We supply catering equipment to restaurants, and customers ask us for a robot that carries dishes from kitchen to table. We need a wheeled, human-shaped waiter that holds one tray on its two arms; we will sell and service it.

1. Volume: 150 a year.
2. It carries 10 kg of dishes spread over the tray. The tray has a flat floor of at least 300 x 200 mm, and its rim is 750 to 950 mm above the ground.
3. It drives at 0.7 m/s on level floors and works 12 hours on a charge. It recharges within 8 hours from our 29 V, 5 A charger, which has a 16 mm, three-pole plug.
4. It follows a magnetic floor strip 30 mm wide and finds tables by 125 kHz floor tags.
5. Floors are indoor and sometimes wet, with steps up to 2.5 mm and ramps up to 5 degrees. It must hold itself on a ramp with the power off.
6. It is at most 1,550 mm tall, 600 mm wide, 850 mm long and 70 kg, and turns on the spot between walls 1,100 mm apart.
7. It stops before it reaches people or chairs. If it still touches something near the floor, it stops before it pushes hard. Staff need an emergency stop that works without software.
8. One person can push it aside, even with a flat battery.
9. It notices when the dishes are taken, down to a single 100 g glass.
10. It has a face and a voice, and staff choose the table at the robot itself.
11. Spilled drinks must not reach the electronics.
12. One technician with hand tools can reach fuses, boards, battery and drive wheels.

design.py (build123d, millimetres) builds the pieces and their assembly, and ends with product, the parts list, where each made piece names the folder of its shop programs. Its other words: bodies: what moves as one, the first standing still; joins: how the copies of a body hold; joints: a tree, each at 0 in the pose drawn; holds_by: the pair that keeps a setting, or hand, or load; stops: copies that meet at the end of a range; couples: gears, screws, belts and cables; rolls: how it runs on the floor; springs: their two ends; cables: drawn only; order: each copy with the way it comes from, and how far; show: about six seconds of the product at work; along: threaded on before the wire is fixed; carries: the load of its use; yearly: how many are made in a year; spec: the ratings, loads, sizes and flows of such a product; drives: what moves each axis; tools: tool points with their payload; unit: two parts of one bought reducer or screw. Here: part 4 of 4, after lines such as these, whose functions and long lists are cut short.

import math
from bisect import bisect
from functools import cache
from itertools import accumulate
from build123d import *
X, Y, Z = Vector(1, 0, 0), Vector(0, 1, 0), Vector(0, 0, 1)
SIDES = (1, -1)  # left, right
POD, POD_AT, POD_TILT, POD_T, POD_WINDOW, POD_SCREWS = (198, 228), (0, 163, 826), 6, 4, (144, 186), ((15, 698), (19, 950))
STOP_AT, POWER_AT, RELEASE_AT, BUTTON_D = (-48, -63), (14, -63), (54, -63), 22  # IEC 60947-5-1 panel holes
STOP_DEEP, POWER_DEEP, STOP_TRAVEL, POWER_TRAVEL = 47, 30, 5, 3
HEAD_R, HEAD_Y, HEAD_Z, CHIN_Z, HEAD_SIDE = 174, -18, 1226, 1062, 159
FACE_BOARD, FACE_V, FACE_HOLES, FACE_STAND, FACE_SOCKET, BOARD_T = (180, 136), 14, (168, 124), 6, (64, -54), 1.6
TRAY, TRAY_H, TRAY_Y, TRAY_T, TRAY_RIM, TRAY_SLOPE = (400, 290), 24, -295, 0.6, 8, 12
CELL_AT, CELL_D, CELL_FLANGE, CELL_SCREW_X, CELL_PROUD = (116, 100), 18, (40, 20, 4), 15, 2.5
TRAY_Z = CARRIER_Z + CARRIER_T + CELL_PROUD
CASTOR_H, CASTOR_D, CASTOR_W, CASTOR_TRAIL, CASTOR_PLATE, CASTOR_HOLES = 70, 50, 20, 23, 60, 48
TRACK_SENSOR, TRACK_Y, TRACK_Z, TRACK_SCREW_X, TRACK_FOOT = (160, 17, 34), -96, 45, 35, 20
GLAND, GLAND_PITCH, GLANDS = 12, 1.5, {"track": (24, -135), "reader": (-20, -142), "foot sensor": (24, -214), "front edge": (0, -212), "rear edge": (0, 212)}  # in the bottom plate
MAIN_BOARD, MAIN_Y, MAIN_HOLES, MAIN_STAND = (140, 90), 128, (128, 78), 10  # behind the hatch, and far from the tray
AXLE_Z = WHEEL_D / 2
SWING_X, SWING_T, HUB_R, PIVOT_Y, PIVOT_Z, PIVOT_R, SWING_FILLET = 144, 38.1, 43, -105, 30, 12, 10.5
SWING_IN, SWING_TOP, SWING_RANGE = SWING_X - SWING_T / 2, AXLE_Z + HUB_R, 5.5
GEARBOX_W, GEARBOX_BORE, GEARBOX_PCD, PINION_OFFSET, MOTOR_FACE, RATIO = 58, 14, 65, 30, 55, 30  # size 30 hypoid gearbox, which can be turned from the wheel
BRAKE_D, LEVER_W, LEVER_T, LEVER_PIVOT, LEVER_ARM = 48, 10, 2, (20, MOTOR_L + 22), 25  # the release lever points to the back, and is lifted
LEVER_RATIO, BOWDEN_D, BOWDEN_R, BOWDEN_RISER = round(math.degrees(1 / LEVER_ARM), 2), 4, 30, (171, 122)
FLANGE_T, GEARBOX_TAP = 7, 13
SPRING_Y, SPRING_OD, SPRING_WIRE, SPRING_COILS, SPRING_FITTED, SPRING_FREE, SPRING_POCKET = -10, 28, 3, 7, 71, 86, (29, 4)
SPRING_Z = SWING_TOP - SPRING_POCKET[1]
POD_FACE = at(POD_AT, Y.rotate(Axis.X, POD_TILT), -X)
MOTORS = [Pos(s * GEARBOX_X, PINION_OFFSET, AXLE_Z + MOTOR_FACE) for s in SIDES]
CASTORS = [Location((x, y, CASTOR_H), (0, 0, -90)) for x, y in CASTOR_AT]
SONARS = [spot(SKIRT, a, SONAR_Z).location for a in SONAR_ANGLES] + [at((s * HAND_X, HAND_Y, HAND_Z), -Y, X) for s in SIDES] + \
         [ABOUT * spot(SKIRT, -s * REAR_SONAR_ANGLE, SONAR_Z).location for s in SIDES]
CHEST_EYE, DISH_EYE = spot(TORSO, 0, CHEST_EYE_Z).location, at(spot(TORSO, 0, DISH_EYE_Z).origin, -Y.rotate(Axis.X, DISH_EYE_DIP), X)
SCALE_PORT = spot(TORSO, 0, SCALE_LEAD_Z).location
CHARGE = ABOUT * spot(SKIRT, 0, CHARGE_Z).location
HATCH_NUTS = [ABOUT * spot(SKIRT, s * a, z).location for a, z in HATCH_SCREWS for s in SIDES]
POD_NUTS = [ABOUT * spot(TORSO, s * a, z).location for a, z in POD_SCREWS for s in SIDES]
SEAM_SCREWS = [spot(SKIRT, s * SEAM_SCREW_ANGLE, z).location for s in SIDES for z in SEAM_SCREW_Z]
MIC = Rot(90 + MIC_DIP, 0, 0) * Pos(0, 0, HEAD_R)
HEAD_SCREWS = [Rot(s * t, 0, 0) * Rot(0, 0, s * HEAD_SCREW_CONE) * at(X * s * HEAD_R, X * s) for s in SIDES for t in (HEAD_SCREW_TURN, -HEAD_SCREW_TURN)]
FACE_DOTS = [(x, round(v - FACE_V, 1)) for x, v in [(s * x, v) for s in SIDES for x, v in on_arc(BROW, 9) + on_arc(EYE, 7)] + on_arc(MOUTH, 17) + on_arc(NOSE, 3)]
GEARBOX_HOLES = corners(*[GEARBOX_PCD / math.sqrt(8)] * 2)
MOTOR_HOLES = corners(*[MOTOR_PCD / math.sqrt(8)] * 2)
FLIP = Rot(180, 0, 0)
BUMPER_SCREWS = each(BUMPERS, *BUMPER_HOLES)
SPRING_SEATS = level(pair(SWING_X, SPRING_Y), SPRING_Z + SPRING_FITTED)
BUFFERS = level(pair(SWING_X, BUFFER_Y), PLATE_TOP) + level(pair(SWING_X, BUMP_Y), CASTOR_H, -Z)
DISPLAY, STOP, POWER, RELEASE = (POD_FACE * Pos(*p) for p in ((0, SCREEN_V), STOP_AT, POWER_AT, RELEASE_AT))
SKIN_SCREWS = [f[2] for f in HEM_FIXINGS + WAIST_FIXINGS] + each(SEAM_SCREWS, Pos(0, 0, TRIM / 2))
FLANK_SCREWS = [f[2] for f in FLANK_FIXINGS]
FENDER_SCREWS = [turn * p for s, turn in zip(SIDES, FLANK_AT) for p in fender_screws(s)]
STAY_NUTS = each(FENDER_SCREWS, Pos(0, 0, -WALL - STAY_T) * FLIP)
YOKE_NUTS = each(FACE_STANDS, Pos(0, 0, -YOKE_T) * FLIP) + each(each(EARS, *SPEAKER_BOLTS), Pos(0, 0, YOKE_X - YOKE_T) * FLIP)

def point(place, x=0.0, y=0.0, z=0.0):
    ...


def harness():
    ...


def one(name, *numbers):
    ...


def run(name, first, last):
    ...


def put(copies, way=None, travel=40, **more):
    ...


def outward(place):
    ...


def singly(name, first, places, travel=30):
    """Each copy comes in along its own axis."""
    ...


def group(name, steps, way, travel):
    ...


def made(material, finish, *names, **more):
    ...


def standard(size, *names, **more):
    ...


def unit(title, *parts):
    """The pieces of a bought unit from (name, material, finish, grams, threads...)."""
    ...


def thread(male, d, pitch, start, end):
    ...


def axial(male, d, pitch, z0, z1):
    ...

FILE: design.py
def drive_steps(k, s):
    """The bearings are pressed on the shaft by their inner rings, and the spindle slides in against the first circlip. The drive comes in low from the side, and rises onto its dowels."""
    out, pair_of, four = (s, 0, 0), (2 * k + 1, 2 * k + 2), (4 * k + 1, 4 * k + 4)
    inward, n, side = (-s, 0, 0), k + 1, ("left", "right")[k]
    spindle = [put(one("Wheel shaft", n)), *[put(one("Bearing inner ring", b) + one("Bearing outer ring", b), way, 80) for b, way in zip(pair_of, (inward, out))]]
    return [{"group": side + " spindle", "steps": spindle}, {"group": side + " drive", "steps": [
        put(one("Swing arm", n)), put(one("Pivot bush", pair_of[0]), X), put(one("Pivot bush", pair_of[1]), -X),
        put(one("Bearing circlip", pair_of[0]), inward, 20), put([f"@{side} spindle"], out, 110), put(one("Bearing circlip", pair_of[1]), out, 70),
        put(one("Shaft key", pair_of[0]), Z), put(one("Gearbox case", n) + one("Crown wheel", n) + one("Pinion", n), inward, 70),
        put(run("Gearbox screw", *four), out, 60), put(one("Wheel spacer", n), out, 60), put(one("Shaft key", pair_of[1]), Z),
        put(one("Pivot bracket", n), Z, 60), put(one("Pivot pin", n), out, 70), put(one("Pin clip", n), -Y, 20),
        put(one("Wheel centre", n) + one("Wheel tread", n), out, 60), put(one("Wheel washer", n), out), put(one("Wheel screw", n), out),
        put([f"Motor {part}-{n}" for part in ("case", "stator", "rotor", "brake", "brake lever", "encoder")], Z), put(run("Motor screw", *four), Z, 160)]},
        put([f"@{side} drive"], path=[[0, 0, -6], [180 * s, 0, 0]]), put(one("Pivot bracket screw", *pair_of), Z)]


def sonar_steps(k):
    inward = tuple(-v for v in outward(SONARS[k]))
    return [put(one("Sonar holder", k + 1), inward, 30), put(one("Sonar board", k + 1) + one("Sonar can", 2 * k + 1, 2 * k + 2), inward, 30),
            put(one("Sonar screw", 2 * k + 1, 2 * k + 2), inward, 20)]


def arm_steps(k, s):
    out, n, side = (s, 0, 0), k + 1, ("Left", "Right")[k]
    return [put(one(side + " upper arm"), out, 160), put(one("Elbow screw", n), out), put(one("Upper arm screw", n), Y, 50), put(one("Elbow ring", n), out), put(one("Elbow cap", n), out),
            put(one(side + " forearm"), -Y, 300), put(one("Wrist plate", n) + one("Forearm oval", n), out),
            *group(side + " fist", [put(one(side + " hand")), *sonar_steps(3 + k)], -Y, 40), put(one("Hand screw", n), Z)]


def ear_steps(k, s):
    out, n = (s, 0, 0), k + 1
    return [put(one("Ear housing", n), out), put([f"Speaker {part}-{n}" for part in ("frame", "magnet", "cone")], out, 70), put(run("Speaker screw", 4 * k + 1, 4 * k + 4), out, 60)]


WHITE, BLUE, BLACK, STEEL, ZINC = "#f2f2ee paint", "#0b3fb4 paint", "black plastic", "mild steel S235", "zinc steel"
MOTOR = "brushless servo motor 24 V 100 W 3000 rpm 0.32 N m, 60 flange, with 0.1 N m spring brake, its release lever and 1000-line encoder"
GEARBOX = "right-angle hypoid gearbox, size 30, 30:1, back-drivable, 14 keyed hollow shaft, 60 servo flange"
FACING = outward(POD_FACE)
BEHIND = tuple(-v for v in FACING)
LEDS = run("Face LED", 1, len(FACE_DOTS))
THIRD_DECK_NUTS = run("Deck nut", 11, 14) + run("Deck nut", 18, 19)
RAIL_UNITS = ("Charge fuse holder", "Control fuse holder", "Fuse holder", "Breaker", "Drive relay", "Return block", "Charge terminal")
SIDE_NAMES = list(enumerate(zip(SIDES, ("left", "right"))))

product = {
    "name": "Humanoid tray waiter",
    "yearly": 150,
    "pieces": {
        **made("ABS", WHITE, "Skirt front", "Skirt back", "Torso front", "Torso back"),
        **made("ABS", WHITE, "Head front", "Head back", inside="black paint"),
        **made("ABS", BLUE, "Left flank", "Right flank"),
        **made("acrylic", "dark grey clear", "Visor"),
        # The resin is a tough, ABS-like grade, which takes thread-forming screws.
        **made("resin", WHITE, "Hatch", "Back panel", "Collar", "Ear housing", "Left upper arm", "Right upper arm", "Left forearm", "Right forearm"),
        **made("resin", BLUE, "Belly panel"),
        **made("PA12", WHITE, "Ear cap", "Elbow cap", "Left hand", "Right hand"),
        **made("PA12", BLUE, "Ear ring", "Elbow ring"),
        **made("PA12", BLACK, "Sonar holder", "Dish sensor holder", "Torso strip", "Left skirt strip", "Right skirt strip"),
        **made("ABS", "white plastic", "Waist ring"),
        **made("acrylic", "#0b3fb4 plastic", "Wrist plate"),
        **made("acrylic", BLACK, "Forearm oval"),
        **made("foam", "black rubber", "Battery pad"),
        **made("aluminium 5052-H32", WHITE, "Front bumper", "Rear bumper", "Bumper shelf"),
        **made("aluminium 5052-H32", "black paint", "Head yoke", "Tray carrier"),
        **made("stainless steel 304", "stainless steel", "Track bracket", "Wheel shaft", "Wheel spacer", "Pivot pin"),
        **made("aluminium 6061-T6", "aluminium", "Swing arm", "Spring post", "Tie post"),
        **made(STEEL, ZINC, "Bottom plate", "Second deck", "Third deck", "Angle bracket", "Battery cover", "Wheel washer", "Pivot bracket", "Left arm tube", "Right arm tube",
               "Left fender stay", "Right fender stay"),
        **made("free-cutting steel 11SMnPb30", ZINC, "Lower pillar", "Upper pillar"),
        **made(STEEL, "black paint", "Frame foot", "Frame post", "Waist plate", "Shoulder plate", "Shoulder socket"),
        **made("spring steel", "steel", "Suspension spring"),
        **made("FR4", "green", "Main board"),
        **made("FR4", "black", "Face board"),
        **standard("ISO7380 M3x6", "Board screw", "Load cell screw"), **standard("ISO7380 M4x6", "Rail screw"), **standard("ISO7380 M4x16", "Cover screw"),
        **standard("ISO7380 M4x10", "Skin screw", finish=WHITE), **standard("ISO7380 M4x10", "Flank screw", finish=BLUE), **standard("ISO7380 M4x8", "Bumper screw", finish=WHITE),
        **standard("CLINCH M4", "Deck nut"), **standard("CLINCH M3", "Yoke nut"), **standard("INSERT M4x8", "Seam insert"), **standard("ISO2338 5x12", "Pivot bracket dowel"),
        **standard("ISO7380 M4x8", "Elbow screw"), **standard("ISO7380 M4x20", "Carrier screw"), **standard("ISO7380 M6x10", "Castor screw", "Stay screw"),
        **standard("ISO4762 M3x45", "Speaker screw"), **standard("ISO4762 M4x8", "Deck screw"), **standard("ISO4762 M4x10", "Bracket screw", "Upper arm screw"),
        **standard("ISO4762 M4x14", "Waist screw"), **standard("ISO4762 M4x25", "Reader screw"), **standard("ISO4762 M4x30", "Foot sensor screw"), **standard("ISO4762 M5x16", "Motor screw"),
        **standard("ISO4762 M6x16", "Pivot bracket screw", "Wheel screw", "Tie screw"), **standard("ISO10642 M6x10", "Shoulder screw"),
        **standard("ISO4762 M6x50", "Gearbox screw"), **standard("ISO4762 M8x20", "Pillar screw"),
        **standard("TAPPING 2.2x6.5", "Sonar screw"), **standard("TAPPING 2.9x9.5", "Hand screw", "Head screw"), **standard("TAPPING 2.9x13", "Screen screw"),
        **standard("BEARING 6202", "Bearing inner ring", "Bearing outer ring"), **standard("DIN6799 9", "Pin clip"),
        **unit("flanged button head screw ISO 7380-2 M4 x 10", ("Fender screw", "steel", BLUE, 1.5, axial(True, 4, 0.7, 0, -10))),
        **unit("diamond locating pin, shank 5 r6 x 8, head 4.98 x 4, hardened and ground", ("Diamond pin", "steel", "steel", 1.6)),
        **unit("bore circlip DIN 472 35 x 1.5, groove 37 x 1.6", ("Bearing circlip", "spring steel", "blackened steel", 3.3)),
        **unit("swivel castor, top plate 60 x 60, 50 x 20 rubber, 40 kg", ("Castor plate", ZINC, ZINC, 86), ("Castor fork", ZINC, ZINC, 93), ("Castor wheel", "rubber", "grey", 33)),
        **unit("rubber bump stop 15 x 8 with an M4 stud", ("Buffer", "rubber", "black rubber", 1.3), ("Buffer stud", ZINC, ZINC, 2.4, axial(True, 4, 0.7, 0, -10))),
        **unit("flanged plain bush 12 x 14 x 9, flange 20, plastic", ("Pivot bush", "acetal (POM)", "grey plastic", 0.8)),
        **unit("parallel key DIN6885 A 5 x 5 x 25, steel C45", ("Shaft key", "steel C45", "steel", 4.7)),
        **unit("polyurethane drive wheel 150 x 40, keyed bore 15, aluminium centre, 120 kg", ("Wheel centre", "aluminium", "aluminium", 430), ("Wheel tread", "TPU", "dark grey plastic", 290)),
        **unit(GEARBOX, ("Gearbox case", "aluminium", "aluminium", 800,
                         *[thread(False, 6, 1, (s * GEARBOX_W / 2, u, v), (s * (GEARBOX_W / 2 - GEARBOX_TAP), u, v)) for s in SIDES for u, v in GEARBOX_HOLES],
                         *[thread(False, 5, 0.8, (u, v + PINION_OFFSET, MOTOR_FACE), (u, v + PINION_OFFSET, MOTOR_FACE - 8)) for u, v in MOTOR_HOLES]),
               ("Crown wheel", "steel", "steel", 320), ("Pinion", "steel", "steel", 60)),
        **unit(MOTOR, ("Motor case", "aluminium", "black paint", 330), ("Motor stator", "copper and steel", "copper", 480), ("Motor rotor", "steel", "steel", 320),
               ("Motor brake", "steel", ZINC, 220), ("Motor brake lever", "steel", ZINC, 6), ("Motor encoder", "PC", BLACK, 50)),
        **unit("LiFePO4 battery pack 24 V 30 Ah, 40 A, with protection board, thermistor, charge port and charge gauge on RS485", ("Battery", "lithium cells in a case", "blue plastic", 7000)),
        **unit("low-voltage servo driver 24 V, 10 A, 20 A peak, RS485, with precharge, 12 V enable input and brake output", ("Servo driver", "aluminium", "black paint", 300)),
        **unit("mounting rail EN 60715 35 x 7.5, 150 long", ("Rail", ZINC, ZINC, 40)),
        **unit("rail fuse holder 10 x 38 with 20 A DC fuse", ("Fuse holder", "PA6", "light grey plastic", 65)),
        **unit("rail fuse holder 10 x 38 with 5 A DC fuse", ("Control fuse holder", "PA6", "light grey plastic", 65)),
        **unit("rail fuse holder 10 x 38, 1 pole and return, with 6 A DC fuse", ("Charge fuse holder", "PA6", "light grey plastic", 70)),
        **unit("rail terminal with a keyed plug, 3 poles, 16 A", ("Charge terminal", "PA6", "green plastic", 40)),
        **unit("DC miniature circuit breaker C16, 1 pole, 60 V", ("Breaker", "PA6", "white plastic", 115)),
        **unit("modular contactor relay 25 A, 2 NO, coil 12 V DC 2.4 W", ("Drive relay", "PA6", "light grey plastic", 230)),
        **unit("rail distribution terminal block 80 A, 1 in, 6 out", ("Return block", "PA6", "blue plastic", 70)),
        **unit("DC-DC converter 24 V to 12 V, 5 A", ("Converter 12 V", "aluminium", "aluminium", 110)),
        **unit("DC-DC converter 24 V to 5 V, 3 A", ("Converter 5 V", "aluminium", "aluminium", 110)),
        **unit("low-voltage disconnect module 24 V 10 A, opens under 24 V, draws 1 mA", ("Low-charge cut-off", "aluminium", "black paint", 70)),
        **unit("infrared area obstacle sensor, field 130 x 6 deg, 1 m, IP65, 12 V 1 W, RS485 in and out", ("Foot sensor", "PC", BLACK, 50)),
        **unit("flanged button load cell 10 kg, 18 across, stainless, IP66", ("Load cell", "stainless steel 304", "stainless steel", 28,
                                                                              *[thread(False, 3, 0.5, (s * CELL_SCREW_X, 0, 0), (s * CELL_SCREW_X, 0, -CELL_FLANGE[2])) for s in SIDES])),
        **unit("potted self-adhesive amplifier for four load cells, 24 bit, 12 V, RS485", ("Scale amplifier", "ABS", BLACK, 18)),
        **unit("cable gland M12 x 1.5, cable 3 to 6.5 mm, nylon, IP68", ("Cable gland", "PA6", BLACK, 3.5, axial(True, GLAND, GLAND_PITCH, 0, -8))),
        **unit("snap-in rubber cable grommet, 4 bore, for an 8 hole in 2 mm sheet", ("Edge grommet", "rubber", "black rubber", 0.4)),
        **unit("snap-in rubber cable grommet, 4 bore, for an 8 hole in 3 mm sheet", ("Scale grommet", "rubber", "black rubber", 0.4)),
        **unit("magnetic guide sensor, 16 points, 12 V, RS485", ("Track sensor", "aluminium", "black paint", 180,
                                                                 *[thread(False, 4, 0.7, (s * TRACK_SCREW_X, 0, 0), (s * TRACK_SCREW_X, -10, 0)) for s in SIDES])),
        **unit("RFID tag reader 125 kHz for mounting on metal, 80 mm range, 12 V, RS485", ("Tag reader", "ABS", BLACK, 60)),
        **unit("snap-in rubber cable grommet, 24 bore, for a 30 hole in 3 mm sheet", ("Grommet", "rubber", "black rubber", 4.5)),
        **unit("push-in rubber cable bush for a 14 bore", ("Tube bush", "rubber", "black rubber", 0.7)),
        **unit("brass board pillar M3 x 10, male and female", ("Main standoff", "brass", "brass", 2.2, axial(True, 3, 0.5, 0, -6), axial(False, 3, 0.5, MAIN_STAND, 4))),
        **unit("brass board pillar M3 x 6, male and female", ("Face standoff", "brass", "brass", 1.4, axial(True, 3, 0.5, 0, -6), axial(False, 3, 0.5, FACE_STAND, 1))),
        **unit("blind rivet nut M4, flat head, sheet 0.5-3, steel", ("Rivet nut", ZINC, ZINC, 1.4, axial(False, 4, 0.7, -5.5, -10))),
        **unit("GX16 charge socket with female contacts, 3 poles, 7 A, with a sealing cap on a chain", ("Charge socket", "zinc", "nickel", 12, axial(True, 16, 1, 0, 11.5)),
               ("Charge socket nut", "brass", "nickel", 1.4, axial(False, 16, 1, 0, 2)), ("Charge socket cap", "zinc", "nickel", 6, axial(False, 16, 1, 6.5, 11.5))),
        **unit("self-adhesive safety edge 25 x 45, 590 long, closes at 25 N, 8k2 end resistor", ("Safety edge", "rubber EPDM", "black rubber", 320)),
        **unit("self-adhesive closed-cell foam tape 3 x 1.5, EPDM, 1000 long", ("Waist seal", "foam", "black rubber", 0.7)),
        **unit("self-adhesive closed-cell foam tape 3 x 1.5, EPDM, 330 long", ("Belly seal", "foam", "black rubber", 0.2)),
        **unit("ultrasonic range sensor module 5 V, 40 kHz, two 16 mm cans", ("Sonar board", "FR4", "blue", 5), ("Sonar can", "aluminium", BLACK, 2)),
        **unit("infrared presence sensor, 8 mm barrel, 12 V", ("Chest sensor", "PC", BLACK, 8)),
        **unit("photoelectric sensor with background suppression, 12 mm barrel, 12 V, set from 30 to 300 mm", ("Dish sensor", "PC", BLACK, 15)),
        **unit("7 inch serial touch screen 5 V 3 W with voice player and 2.4 GHz radio", ("Screen case", "ABS", BLACK, 300), ("Screen glass", "glass", "#1c2a3a plastic", 60)),
        **unit("legend disc 60 mm for a 22 mm stop button", ("Stop disc", "PVC", "yellow plastic", 2)),
        **unit("emergency stop mushroom switch for a 22 hole, latching, 2 NC, 10 A", ("Stop body", "PA6", BLACK, 14, axial(True, BUTTON_D, 1.5, -13, -0.5)), ("Stop head", "PA6", "red plastic", 14),
               ("Stop nut", "PA6", "grey plastic", 4, axial(False, BUTTON_D, 1.5, -POD_T - 6, -POD_T)), ("Stop contacts", "PA6", "grey plastic", 28)),
        **unit("latching power switch for a 22 hole, ring lit, 24 V 5 A", ("Power button body", "stainless steel 304", "stainless steel", 29, axial(True, BUTTON_D, 1, 0, -16)),
               ("Power button key", "stainless steel 304", "stainless steel", 5), ("Power button nut", "brass", "nickel", 5, axial(False, BUTTON_D, 1, -POD_T, -POD_T - 3))),
        **unit("mechanical push button for a 22 hole, spring return, moves two push-pull cables by 3", ("Release button body", "stainless steel 304", "stainless steel", 29, axial(True, BUTTON_D, 1, 0, -16)),
               ("Release button key", "stainless steel 304", "stainless steel", 5), ("Release button nut", "brass", "nickel", 5, axial(False, BUTTON_D, 1, -POD_T, -POD_T - 3))),
        **unit("voice loudspeaker, 52 square frame, 8 ohm 5 W", ("Speaker frame", ZINC, ZINC, 30), ("Speaker magnet", "hard ferrite", "black ferrite", 74), ("Speaker cone", "paper", "black paper", 1.4)),
        **unit("electret microphone, 6 across, 2 V", ("Microphone", "aluminium", "black", 0.4)),
        **unit("LED lamp 5 mm, orange, 20 mA", ("Face LED", "epoxy", "#ff7a10 plastic", 0.3)),
        **unit("stainless catering tray 400 x 290 x 24", ("Tray", "stainless steel 304", "stainless steel", 650)),
    },
    "bodies": {
        "frame": one("Bottom plate"),
        **{side + " arm": [f"{name}-{k + 1}" for name in ("Swing arm", "Gearbox case", "Motor case", "Motor stator", "Motor brake", "Motor encoder")] +
           [c for name, n in (("Pivot bush", 2), ("Bearing outer ring", 2), ("Bearing circlip", 2), ("Gearbox screw", 4), ("Motor screw", 4)) for c in run(name, n * k + 1, n * k + n)] for k, (s, side) in SIDE_NAMES},
        **{side + " wheel": [f"{name}-{k + 1}" for name in ("Wheel shaft", "Crown wheel", "Wheel spacer", "Wheel centre", "Wheel tread", "Wheel washer", "Wheel screw")] +
           [c for name in ("Bearing inner ring", "Shaft key") for c in one(name, 2 * k + 1, 2 * k + 2)] for k, (s, side) in SIDE_NAMES},
        **{side + " rotor": one("Motor rotor", k + 1) + one("Pinion", k + 1) for k, (s, side) in SIDE_NAMES},
        **{side + " brake lever": one("Motor brake lever", k + 1) for k, (s, side) in SIDE_NAMES},
        **{f"castor {part} {n}": one("Castor " + part, n) for n in range(1, 5) for part in ("fork", "wheel")},
        "stop head": one("Stop head"),
        "power key": one("Power button key"),
        "release key": one("Release button key"),
    },
    "joins": [
        *[[f"Frame post-{n}", plate + "-1", "weld"] for n in range(1, 5) for plate in ("Frame foot", "Waist plate", "Shoulder plate")],
        *[[c, "Shoulder plate-1", "weld"] for c in one("Shoulder socket", 1, 2)],
        *[[f"{a}-{n}", f"{b}-{(n + 1) // 2}", "press"] for n in range(1, 5) for a, b in (("Pivot bush", "Swing arm"), ("Bearing inner ring", "Wheel shaft"))],
        *[[f"Bearing circlip-{n}", f"Swing arm-{(n + 1) // 2}", "snap"] for n in range(1, 5)],
        *[[c, "Bottom plate-1", "press"] for c in one("Pivot bracket dowel", 1, 2) + one("Diamond pin", 1, 2)],
        *[join for n in (1, 2) for join in ([f"Pin clip-{n}", f"Pivot pin-{n}", "snap"], [f"Waist seal-{n}", "Waist ring-1", "glue"], [f"Tube bush-{2 * n - 1}", f"Shoulder socket-{n}", "press"])],
        *[[f"{name}-{n}", end + " bumper-1", how] for n, end in enumerate(("Front", "Rear"), 1) for name, how in (("Bumper shelf", "weld"), ("Edge grommet", "snap"), ("Safety edge", "glue"))],
        ["Scale grommet-1", "Torso front-1", "snap"], ["Scale amplifier-1", "Tray carrier-1", "glue"],
        *[[name + "-1", "Rail-1", "snap"] for name in RAIL_UNITS],
        *[[f"Grommet-{n}", host + "-1", "snap"] for n, host in enumerate(["Second deck"] * 2 + ["Waist plate"] * 2 + ["Head yoke"], 1)],
        *[[c, host + "-1", "crimp"] for host, first in (("Skirt back", 1), ("Torso back", 5)) for c in run("Rivet nut", first, first + 3)],
        *[[c, host + "-1", "press"] for host, copies in (("Second deck", run("Deck nut", 1, 10)), ("Third deck", THIRD_DECK_NUTS), ("Waist plate", run("Deck nut", 15, 17)),
                                                         ("Left fender stay", run("Deck nut", 20, 21)), ("Right fender stay", run("Deck nut", 22, 23)),
                                                         ("Head yoke", run("Yoke nut", 1, 12)), ("Left arm tube", one("Tube bush", 2)), ("Right arm tube", one("Tube bush", 4))) for c in copies],
        *[[f"Seam insert-{n}", ("Left", "Right")[n > 2] + " skirt strip-1", "press"] for n in range(1, 5)],  # knurled and melted in
        *[[c, half + "-1", "glue"] for c in one("Torso strip", 1, 2) for half in ("Torso front", "Torso back")],
        *[[a + "-1", b + "-1", "glue"] for a, b in (("Battery pad", "Bottom plate"), ("Left skirt strip", "Skirt front"), ("Right skirt strip", "Skirt front"), ("Belly panel", "Skirt front"),
                                                    ("Belly seal", "Belly panel"), ("Dish sensor holder", "Torso front"), ("Visor", "Head front"))],
        # These three are bedded in silicone, and push out to be changed.
        *[[a + "-1", b + "-1", "glue"] for a, b in (("Chest sensor", "Torso front"), ("Dish sensor", "Dish sensor holder"), ("Microphone", "Head front"))],
        *[[f"Sonar holder-{k + 1}", shell + "-1", "glue"] for k, shell in enumerate(["Skirt front"] * 3 + ["Left hand", "Right hand"] + ["Skirt back"] * 2)],
        *[[f"{trim}-{k + 1}", side.title() + " forearm-1", "glue"] for k, (s, side) in SIDE_NAMES for trim in ("Wrist plate", "Forearm oval")],
        *[[f"Elbow ring-{k + 1}", side.title() + " upper arm-1", "snap"] for k, (s, side) in SIDE_NAMES],
        *[join for n in (1, 2) for join in ([f"Ear ring-{n}", f"Ear housing-{n}", "snap"], [f"Ear cap-{n}", f"Ear ring-{n}", "glue"], [f"Elbow cap-{n}", f"Elbow ring-{n}", "glue"],
                                            ["Head front-1", f"Ear housing-{n}", "glue"])],
        *[[c, "Face board-1", "solder"] for c in LEDS],
        *[["Tray-1", c, "rests"] for c in run("Load cell", 1, 4)], *[["Collar-1", half + "-1", "rests"] for half in ("Torso front", "Torso back")],
    ],
    "joints": [
        *[joint for k, (s, side) in SIDE_NAMES for joint in (
            {"name": side + " swing", "type": "hinge", "on": "frame", "moves": side + " arm", "at": [s * SWING_X, PIVOT_Y, PIVOT_Z], "axis": [1, 0, 0], "range": [-SWING_RANGE, SWING_RANGE]},
            {"name": side + " wheel", "type": "hinge", "on": side + " arm", "moves": side + " wheel", "at": [s * SWING_X, 0, AXLE_Z], "axis": [1, 0, 0]},
            {"name": side + " rotor", "type": "hinge", "on": side + " arm", "moves": side + " rotor", "at": list(point(MOTORS[k])), "axis": [0, 0, 1]},
            {"name": side + " brake lever", "type": "hinge", "on": side + " arm", "moves": side + " brake lever", "at": list(point(MOTORS[k], 0, *LEVER_PIVOT)), "axis": [1, 0, 0],
             "range": [0, round(LEVER_RATIO * POWER_TRAVEL, 2)]})],
        *[joint for n, p in enumerate(CASTORS, 1) for joint in (
            {"name": f"castor swivel {n}", "type": "hinge", "on": "frame", "moves": f"castor fork {n}", "at": list(point(p, z=-8)), "axis": [0, 0, 1]},
            {"name": f"castor wheel {n}", "type": "hinge", "on": f"castor fork {n}", "moves": f"castor wheel {n}", "at": list(point(p, -CASTOR_TRAIL, 0, CASTOR_D / 2 - CASTOR_H)), "axis": [1, 0, 0]})],
        {"name": "stop", "type": "slide", "on": "frame", "moves": "stop head", "at": list(point(STOP)), "axis": list(BEHIND), "range": [0, STOP_TRAVEL], "holds_by": ["Stop body-1", "Stop head-1"]},
        *[{"name": name, "type": "slide", "on": "frame", "moves": name + " key", "at": list(point(p)), "axis": list(BEHIND), "range": [0, POWER_TRAVEL], "holds_by": held}
          for name, p, held in (("power", POWER, ["Power button body-1", "Power button key-1"]), ("release", RELEASE, "hand"))],
    ],
    "stops": [{"joint": side + " swing", "at": way * SWING_RANGE, "between": [f"Swing arm-{k + 1}", f"Buffer-{k + 2 + way}"]} for k, (s, side) in SIDE_NAMES for way in (-1, 1)],
    "couples": [{"follows": side + " rotor", "drive": side + " wheel", "ratio": RATIO, "between": [f"Pinion-{k + 1}", f"Crown wheel-{k + 1}"], "unit": True} for k, (s, side) in SIDE_NAMES] +
               [{"follows": side + " brake lever", "drive": "release", "ratio": LEVER_RATIO, "cable": True} for k, (s, side) in SIDE_NAMES],
    "springs": [{"copy": f"Suspension spring-{k + 1}", "from": [side + " arm", [s * SWING_X, SPRING_Y, SPRING_Z]], "to": ["frame", list(point(SPRING_SEATS[k]))]} for k, (s, side) in SIDE_NAMES],
    # 0.32 N m x 30 x 0.85 at the wheel, and twice that for a moment; 90 rpm is 0.7 m/s. The drivers ramp at 1.1 m/s2 at most, and it backs and turns on the spot at creep speed, and takes ramps at 0.05 m/s.
    "drives": [{"joint": side + " wheel", "by": [f"Motor stator-{k + 1}", f"Motor rotor-{k + 1}"], "rated": 8.1, "peak": 16.2, "speed": 540, "brake": True} for k, (s, side) in SIDE_NAMES],
    "rolls": {"along": [0, -1, 0], "wheels": [[side + " wheel", f"Wheel tread-{k + 1}"] for k, (s, side) in SIDE_NAMES] + [[f"castor wheel {n}", f"Castor wheel-{n}"] for n in range(1, 5)]},
    "tools": [{"on": "Tray-1", "at": [0, TRAY_Y, TRAY_Z + TRAY_T], "payload_kg": 10}],
    "carries": [{"on": ["Tray-1"], "newtons": 100}],
    # 24 V, 16 A: battery -> 20 A fuse -> breaker, on 4 mm2; all returns meet on the return block, which is tied to the chassis (green).
    # 24 V drives, 2 x 5.5 A, 11 A each for a moment: breaker -> drive relay, whose two inputs are linked -> a pole to each servo driver, on 2.5 mm2. The drivers precharge themselves, so the relay closes on no inrush.
    #   Each driver reaches its motor's windings (orange), brake (black, 0.2 A) and encoder (green) through the second deck, and the main board by RS485 and its enable line.
    # 24 V control, 1.5 A: breaker -> 5 A fuse -> power button -> low-charge cut-off, on 0.75 mm2 -> both converters. The button's lamp returns to the cut-off (black).
    #   The pack's gauge reports its charge to the main board by RS485. The robot ends its work at a tenth; left on, it is switched off at a twentieth.
    # 12 V, 5 A: converter -> main board -> relay coil, enable line, face board, amplifier and both speakers, track sensor, tag reader, foot sensors, scale, chest and dish sensors.
    # 5 V, 3 A: converter -> screen. The main board's own switching regulator, 5 V 0.5 A, feeds its controller, its tilt sensor, the microphone and the seven sonars, 0.2 A in all.
    # Relay coil and enable line each need 12 V to run, through a switch of their own on the main board and a closed contact of their own in the stop button (yellow).
    #   A cut lead or one that touches the chassis stops the robot. With the relay off the drivers lose their supply, the brakes close and the logic stays alive.
    # Each safety edge (yellow) ends in 8k2, and has a window comparator on the main board. Pressed, pinched, earthed, cut or unplugged, it opens both those switches
    #   without the controller. The controller reads each edge too and drops the relay itself, tests the comparators before each trip, and waits for a reset.
    # The release button needs no current: while it is held, two push-pull cables (blue) lift the brakes' levers, and the robot is pushed by hand.
    # 29 V charge, 5 A: capped socket -> plug on the charge terminal -> 6 A fuse -> the pack's own charge port. The charger's plug bridges the third pole to the return;
    #   on the main board that holds the relay off, so the robot cannot drive while it is plugged in.
    "cables": harness(),
    "order": [
        put(one("Bottom plate")),
        *[put([f"Castor {part}-{n}" for part in ("plate", "fork", "wheel")], -Z) for n in range(1, 5)],
        *[put(one("Castor screw", *range(k, 17, 2)), path=[[0, 0, -14], [8 * s, 0, 0], [0, 0, -70]]) for k, s in enumerate(SIDES, 1)],
        put(one("Track bracket"), -Z, 80), put(one("Deck screw", 9, 10), -Z, 80), put(one("Track sensor"), -Z, 80), put(one("Deck screw", 11, 12), Y),
        put(one("Tag reader"), -Z, 80), put(one("Reader screw", 1, 2), -Z, 80), put(run("Foot sensor", 1, 3), -Z, 80), put(run("Foot sensor screw", 1, 6), -Z, 80), put(run("Cable gland", 1, len(GLANDS)), Z),
        put(one("Pivot bracket dowel", 1, 2) + one("Diamond pin", 1, 2), Z), *[put(one("Buffer", n) + one("Buffer stud", n), outward(p), 80) for n, p in enumerate(BUFFERS, 1)],
        *[step for k, (s, side) in SIDE_NAMES for step in drive_steps(k, s)],
        *[step for k, (s, side) in SIDE_NAMES for step in group(side + " stay", [put(one(side.title() + " fender stay")), *singly("Deck nut", 20 + 2 * k, STAY_NUTS[2 * k:2 * k + 2], 10)], X * s, 90)],
        put(run("Stay screw", 1, 8), -Z, 80),
        put(run("Angle bracket", 1, 8), -Z, 80), put(run("Bracket screw", 1, 8), -Z, 80), put(run("Angle bracket", 9, 18), Z), put(run("Bracket screw", 9, 18), Z, 70),
        put(one("Battery pad"), Z, 220), put(one("Battery"), Z, 220), put(run("Tie post", 1, 4) + run("Lower pillar", 1, 4), Z, 220),
        put(run("Tie screw", 1, 4) + run("Pillar screw", 1, 4), -Z, 90), put(one("Battery cover"), Z, 70), put(run("Tie screw", 5, 8), Z, 70), put(one("Suspension spring", 1, 2), Z, 190),
        *group("second deck", [
            put(one("Second deck")), put(run("Deck nut", 1, 4), -Z), put(run("Deck nut", 5, 8), Z), put(one("Deck nut", 9, 10), -Y),
            put(run("Upper pillar", 1, 4) + one("Servo driver", 1, 2), Z), put(run("Pillar screw", 5, 8), -Z), put(run("Deck screw", 1, 4), Z, 140),
            put(one("Spring post", 1, 2) + run("Angle bracket", 19, 22), -Z), put(one("Pillar screw", 9, 10), Z, 150), put(run("Bracket screw", 19, 22), -Z, 180),
            put(one("Grommet", 1, 2), Z), put(one("Rail"), Y), put(one("Rail screw", 1, 2), Y), put([name + "-1" for name in RAIL_UNITS], Y)], Z, 200),
        put(run("Pillar screw", 11, 14), Z, 160),
        *group("third deck", [put(one("Third deck")), put(THIRD_DECK_NUTS, -Z), put(one("Converter 12 V") + one("Converter 5 V") + one("Low-charge cut-off") + run("Main standoff", 1, 4), Z),
                              put(run("Deck screw", 5, 8) + run("Deck screw", 13, 14), Z), put(one("Main board"), Z), put(run("Board screw", 1, 4), Z)], Z, 40),
        *group("upper frame", [put(one("Frame foot")), put(run("Frame post", 1, 4), Z), put(one("Waist plate"), Z, 320), put(one("Shoulder plate"), Z), put(one("Shoulder socket", 1, 2), Z),
                               put(run("Deck nut", 15, 17), -Z), put(one("Grommet", 3, 4), Z), put(one("Tube bush", 1), -X, 12), put(one("Tube bush", 3), X, 12),
                               put(run("Tie post", 5, 7), Z), put(run("Tie screw", 9, 11), -Z)], Z, 40),
        put(run("Pillar screw", 15, 18), Z),
        *group("waist", [put(one("Waist ring")), put(one("Waist seal", 1), -Z, 10), put(one("Waist seal", 2), Z, 10)], Z, 470), put(run("Angle bracket", 23, 25), Z), put(run("Waist screw", 1, 3), Z),
        *group("torso", [put(one("Torso back")), *singly("Rivet nut", 5, POD_NUTS), put(one("Torso strip", 1), -X, 20), put(one("Torso strip", 2), X, 20), put(one("Torso front"), -Y),
                         put(one("Chest sensor"), outward(CHEST_EYE)), put(one("Scale grommet"), outward(SCALE_PORT), 10),
                         *[put(one(name), outward(DISH_EYE * FLIP)) for name in ("Dish sensor holder", "Dish sensor")]], Z, 460),
        *singly("Skin screw", 5, SKIN_SCREWS[4:7]),
        *group("controls", [
            put(one("Back panel")), put(one("Screen case") + one("Screen glass"), FACING), put(run("Screen screw", 1, 4), FACING), put(one("Stop disc"), FACING),
            put(one("Stop body") + one("Stop head"), FACING), put(one("Stop nut"), BEHIND, 60), put(one("Stop contacts"), BEHIND),
            *[step for name in ("Power button", "Release button") for step in (put(one(name + " body") + one(name + " key"), FACING), put(one(name + " nut"), BEHIND, 60))]], Y, 90),
        *singly("Cover screw", 5, POD_NUTS),
        *[{"group": side + " strip", "steps": [put(one(side.title() + " skirt strip")), *singly("Seam insert", 2 * k + 1, SEAM_SCREWS[2 * k:2 * k + 2])]} for k, (s, side) in SIDE_NAMES],
        {"group": "belly", "steps": [put(one("Belly panel")), put(one("Belly seal"), Y, 60)]},
        *group("front skirt", [put(one("Skirt front")), *[step for k in range(3) for step in sonar_steps(k)], put(["@left strip"], -X), put(["@right strip"], X), put(["@belly"], -Y, 90)], -Y, 300),
        *group("back skirt", [put(one("Skirt back")), *singly("Rivet nut", 1, HATCH_NUTS), put(one("Charge socket"), tuple(-v for v in outward(CHARGE))),
                              put(one("Charge socket nut"), outward(CHARGE)), put(one("Charge socket cap"), outward(CHARGE)), *sonar_steps(5), *sonar_steps(6)], Y, 260),
        *singly("Skin screw", 1, SKIN_SCREWS[:4]), *singly("Skin screw", 8, SKIN_SCREWS[7:]), put(one("Left flank"), X), put(one("Right flank"), -X), *singly("Flank screw", 1, FLANK_SCREWS),
        *singly("Fender screw", 1, FENDER_SCREWS),
        *[step for n, end, way in ((1, "Front", -Y), (2, "Rear", Y)) for step in group(f"bumper {n}", [
            put(one(end + " bumper")), put(one("Bumper shelf", n), Z), put(one("Edge grommet", n), way, 10), put(one("Safety edge", n), way, 190)], way, 200)],
        *singly("Bumper screw", 1, BUMPER_SCREWS), put(one("Hatch"), Y), *singly("Cover screw", 1, HATCH_NUTS),
        *[step for k, (s, side) in SIDE_NAMES for step in group(side + " tube", [put(one(side.title() + " arm tube")), put(one("Tube bush", 2 * k + 2), -Y, 20)], X * s, 160)],
        put(run("Shoulder screw", 1, 4), Z, 180),
        *[step for k, (s, side) in SIDE_NAMES for step in arm_steps(k, s)],

        *group("scale", [put(one("Tray carrier")), put(run("Load cell", 1, 4) + one("Scale amplifier"), -Z), put(run("Load cell screw", 1, 8), Z)], Z, 40),
        put(run("Carrier screw", 1, 4), Z), put(one("Collar"), Z, 80),
        {"group": "face", "steps": [put(one("Face board")), put(LEDS, -Y, 10)]},
        *group("yoke", [put(one("Head yoke")), *singly("Yoke nut", 1, YOKE_NUTS, 10), put(one("Grommet", 5), Y, 10), put(run("Face standoff", 1, 4), -Y), put(["@face"], -Y), put(run("Board screw", 5, 8), -Y),
                        *[step for k, (s, side) in SIDE_NAMES for step in ear_steps(k, s)]], Z, 30),
        put(run("Tie screw", 12, 14), Z),
        *group("mask", [put(one("Head front")), put(one("Visor"), -Y, 140), put(one("Microphone"), outward(MIC), 20)], -Y, 120),
        put(one("Head back"), Y, 120), *singly("Head screw", 1, HEAD_SCREWS),
        *[put(one(name, k + 1), (s, 0, 0)) for k, (s, side) in SIDE_NAMES for name in ("Ear ring", "Ear cap")],
        put(one("Tray"), Z),
    ],
    "show": [
        {"move": {"power": POWER_TRAVEL}, "seconds": 0.4}, {"light": True, "seconds": 0.5}, {"move": {"roll": 400}, "seconds": 1.3},
        {"move": {"left swing": 1.6, "right swing": 1.6, "roll": 500}, "seconds": 0.2}, {"move": {"left swing": 0, "right swing": 0, "roll": 600}, "seconds": 0.2},
        {"move": {"roll": 1200}, "seconds": 1.7}, {"move": {f"castor swivel {n}": 180 for n in range(1, 5)}, "seconds": 0.8}, {"move": {"roll": 950}, "seconds": 1.4},
    ],
    "spec": {"grams": 55000, "size": [None, None, HEAD_Z + HEAD_R], "volts": 24, "watts": 240, "run_hours": 12},
}
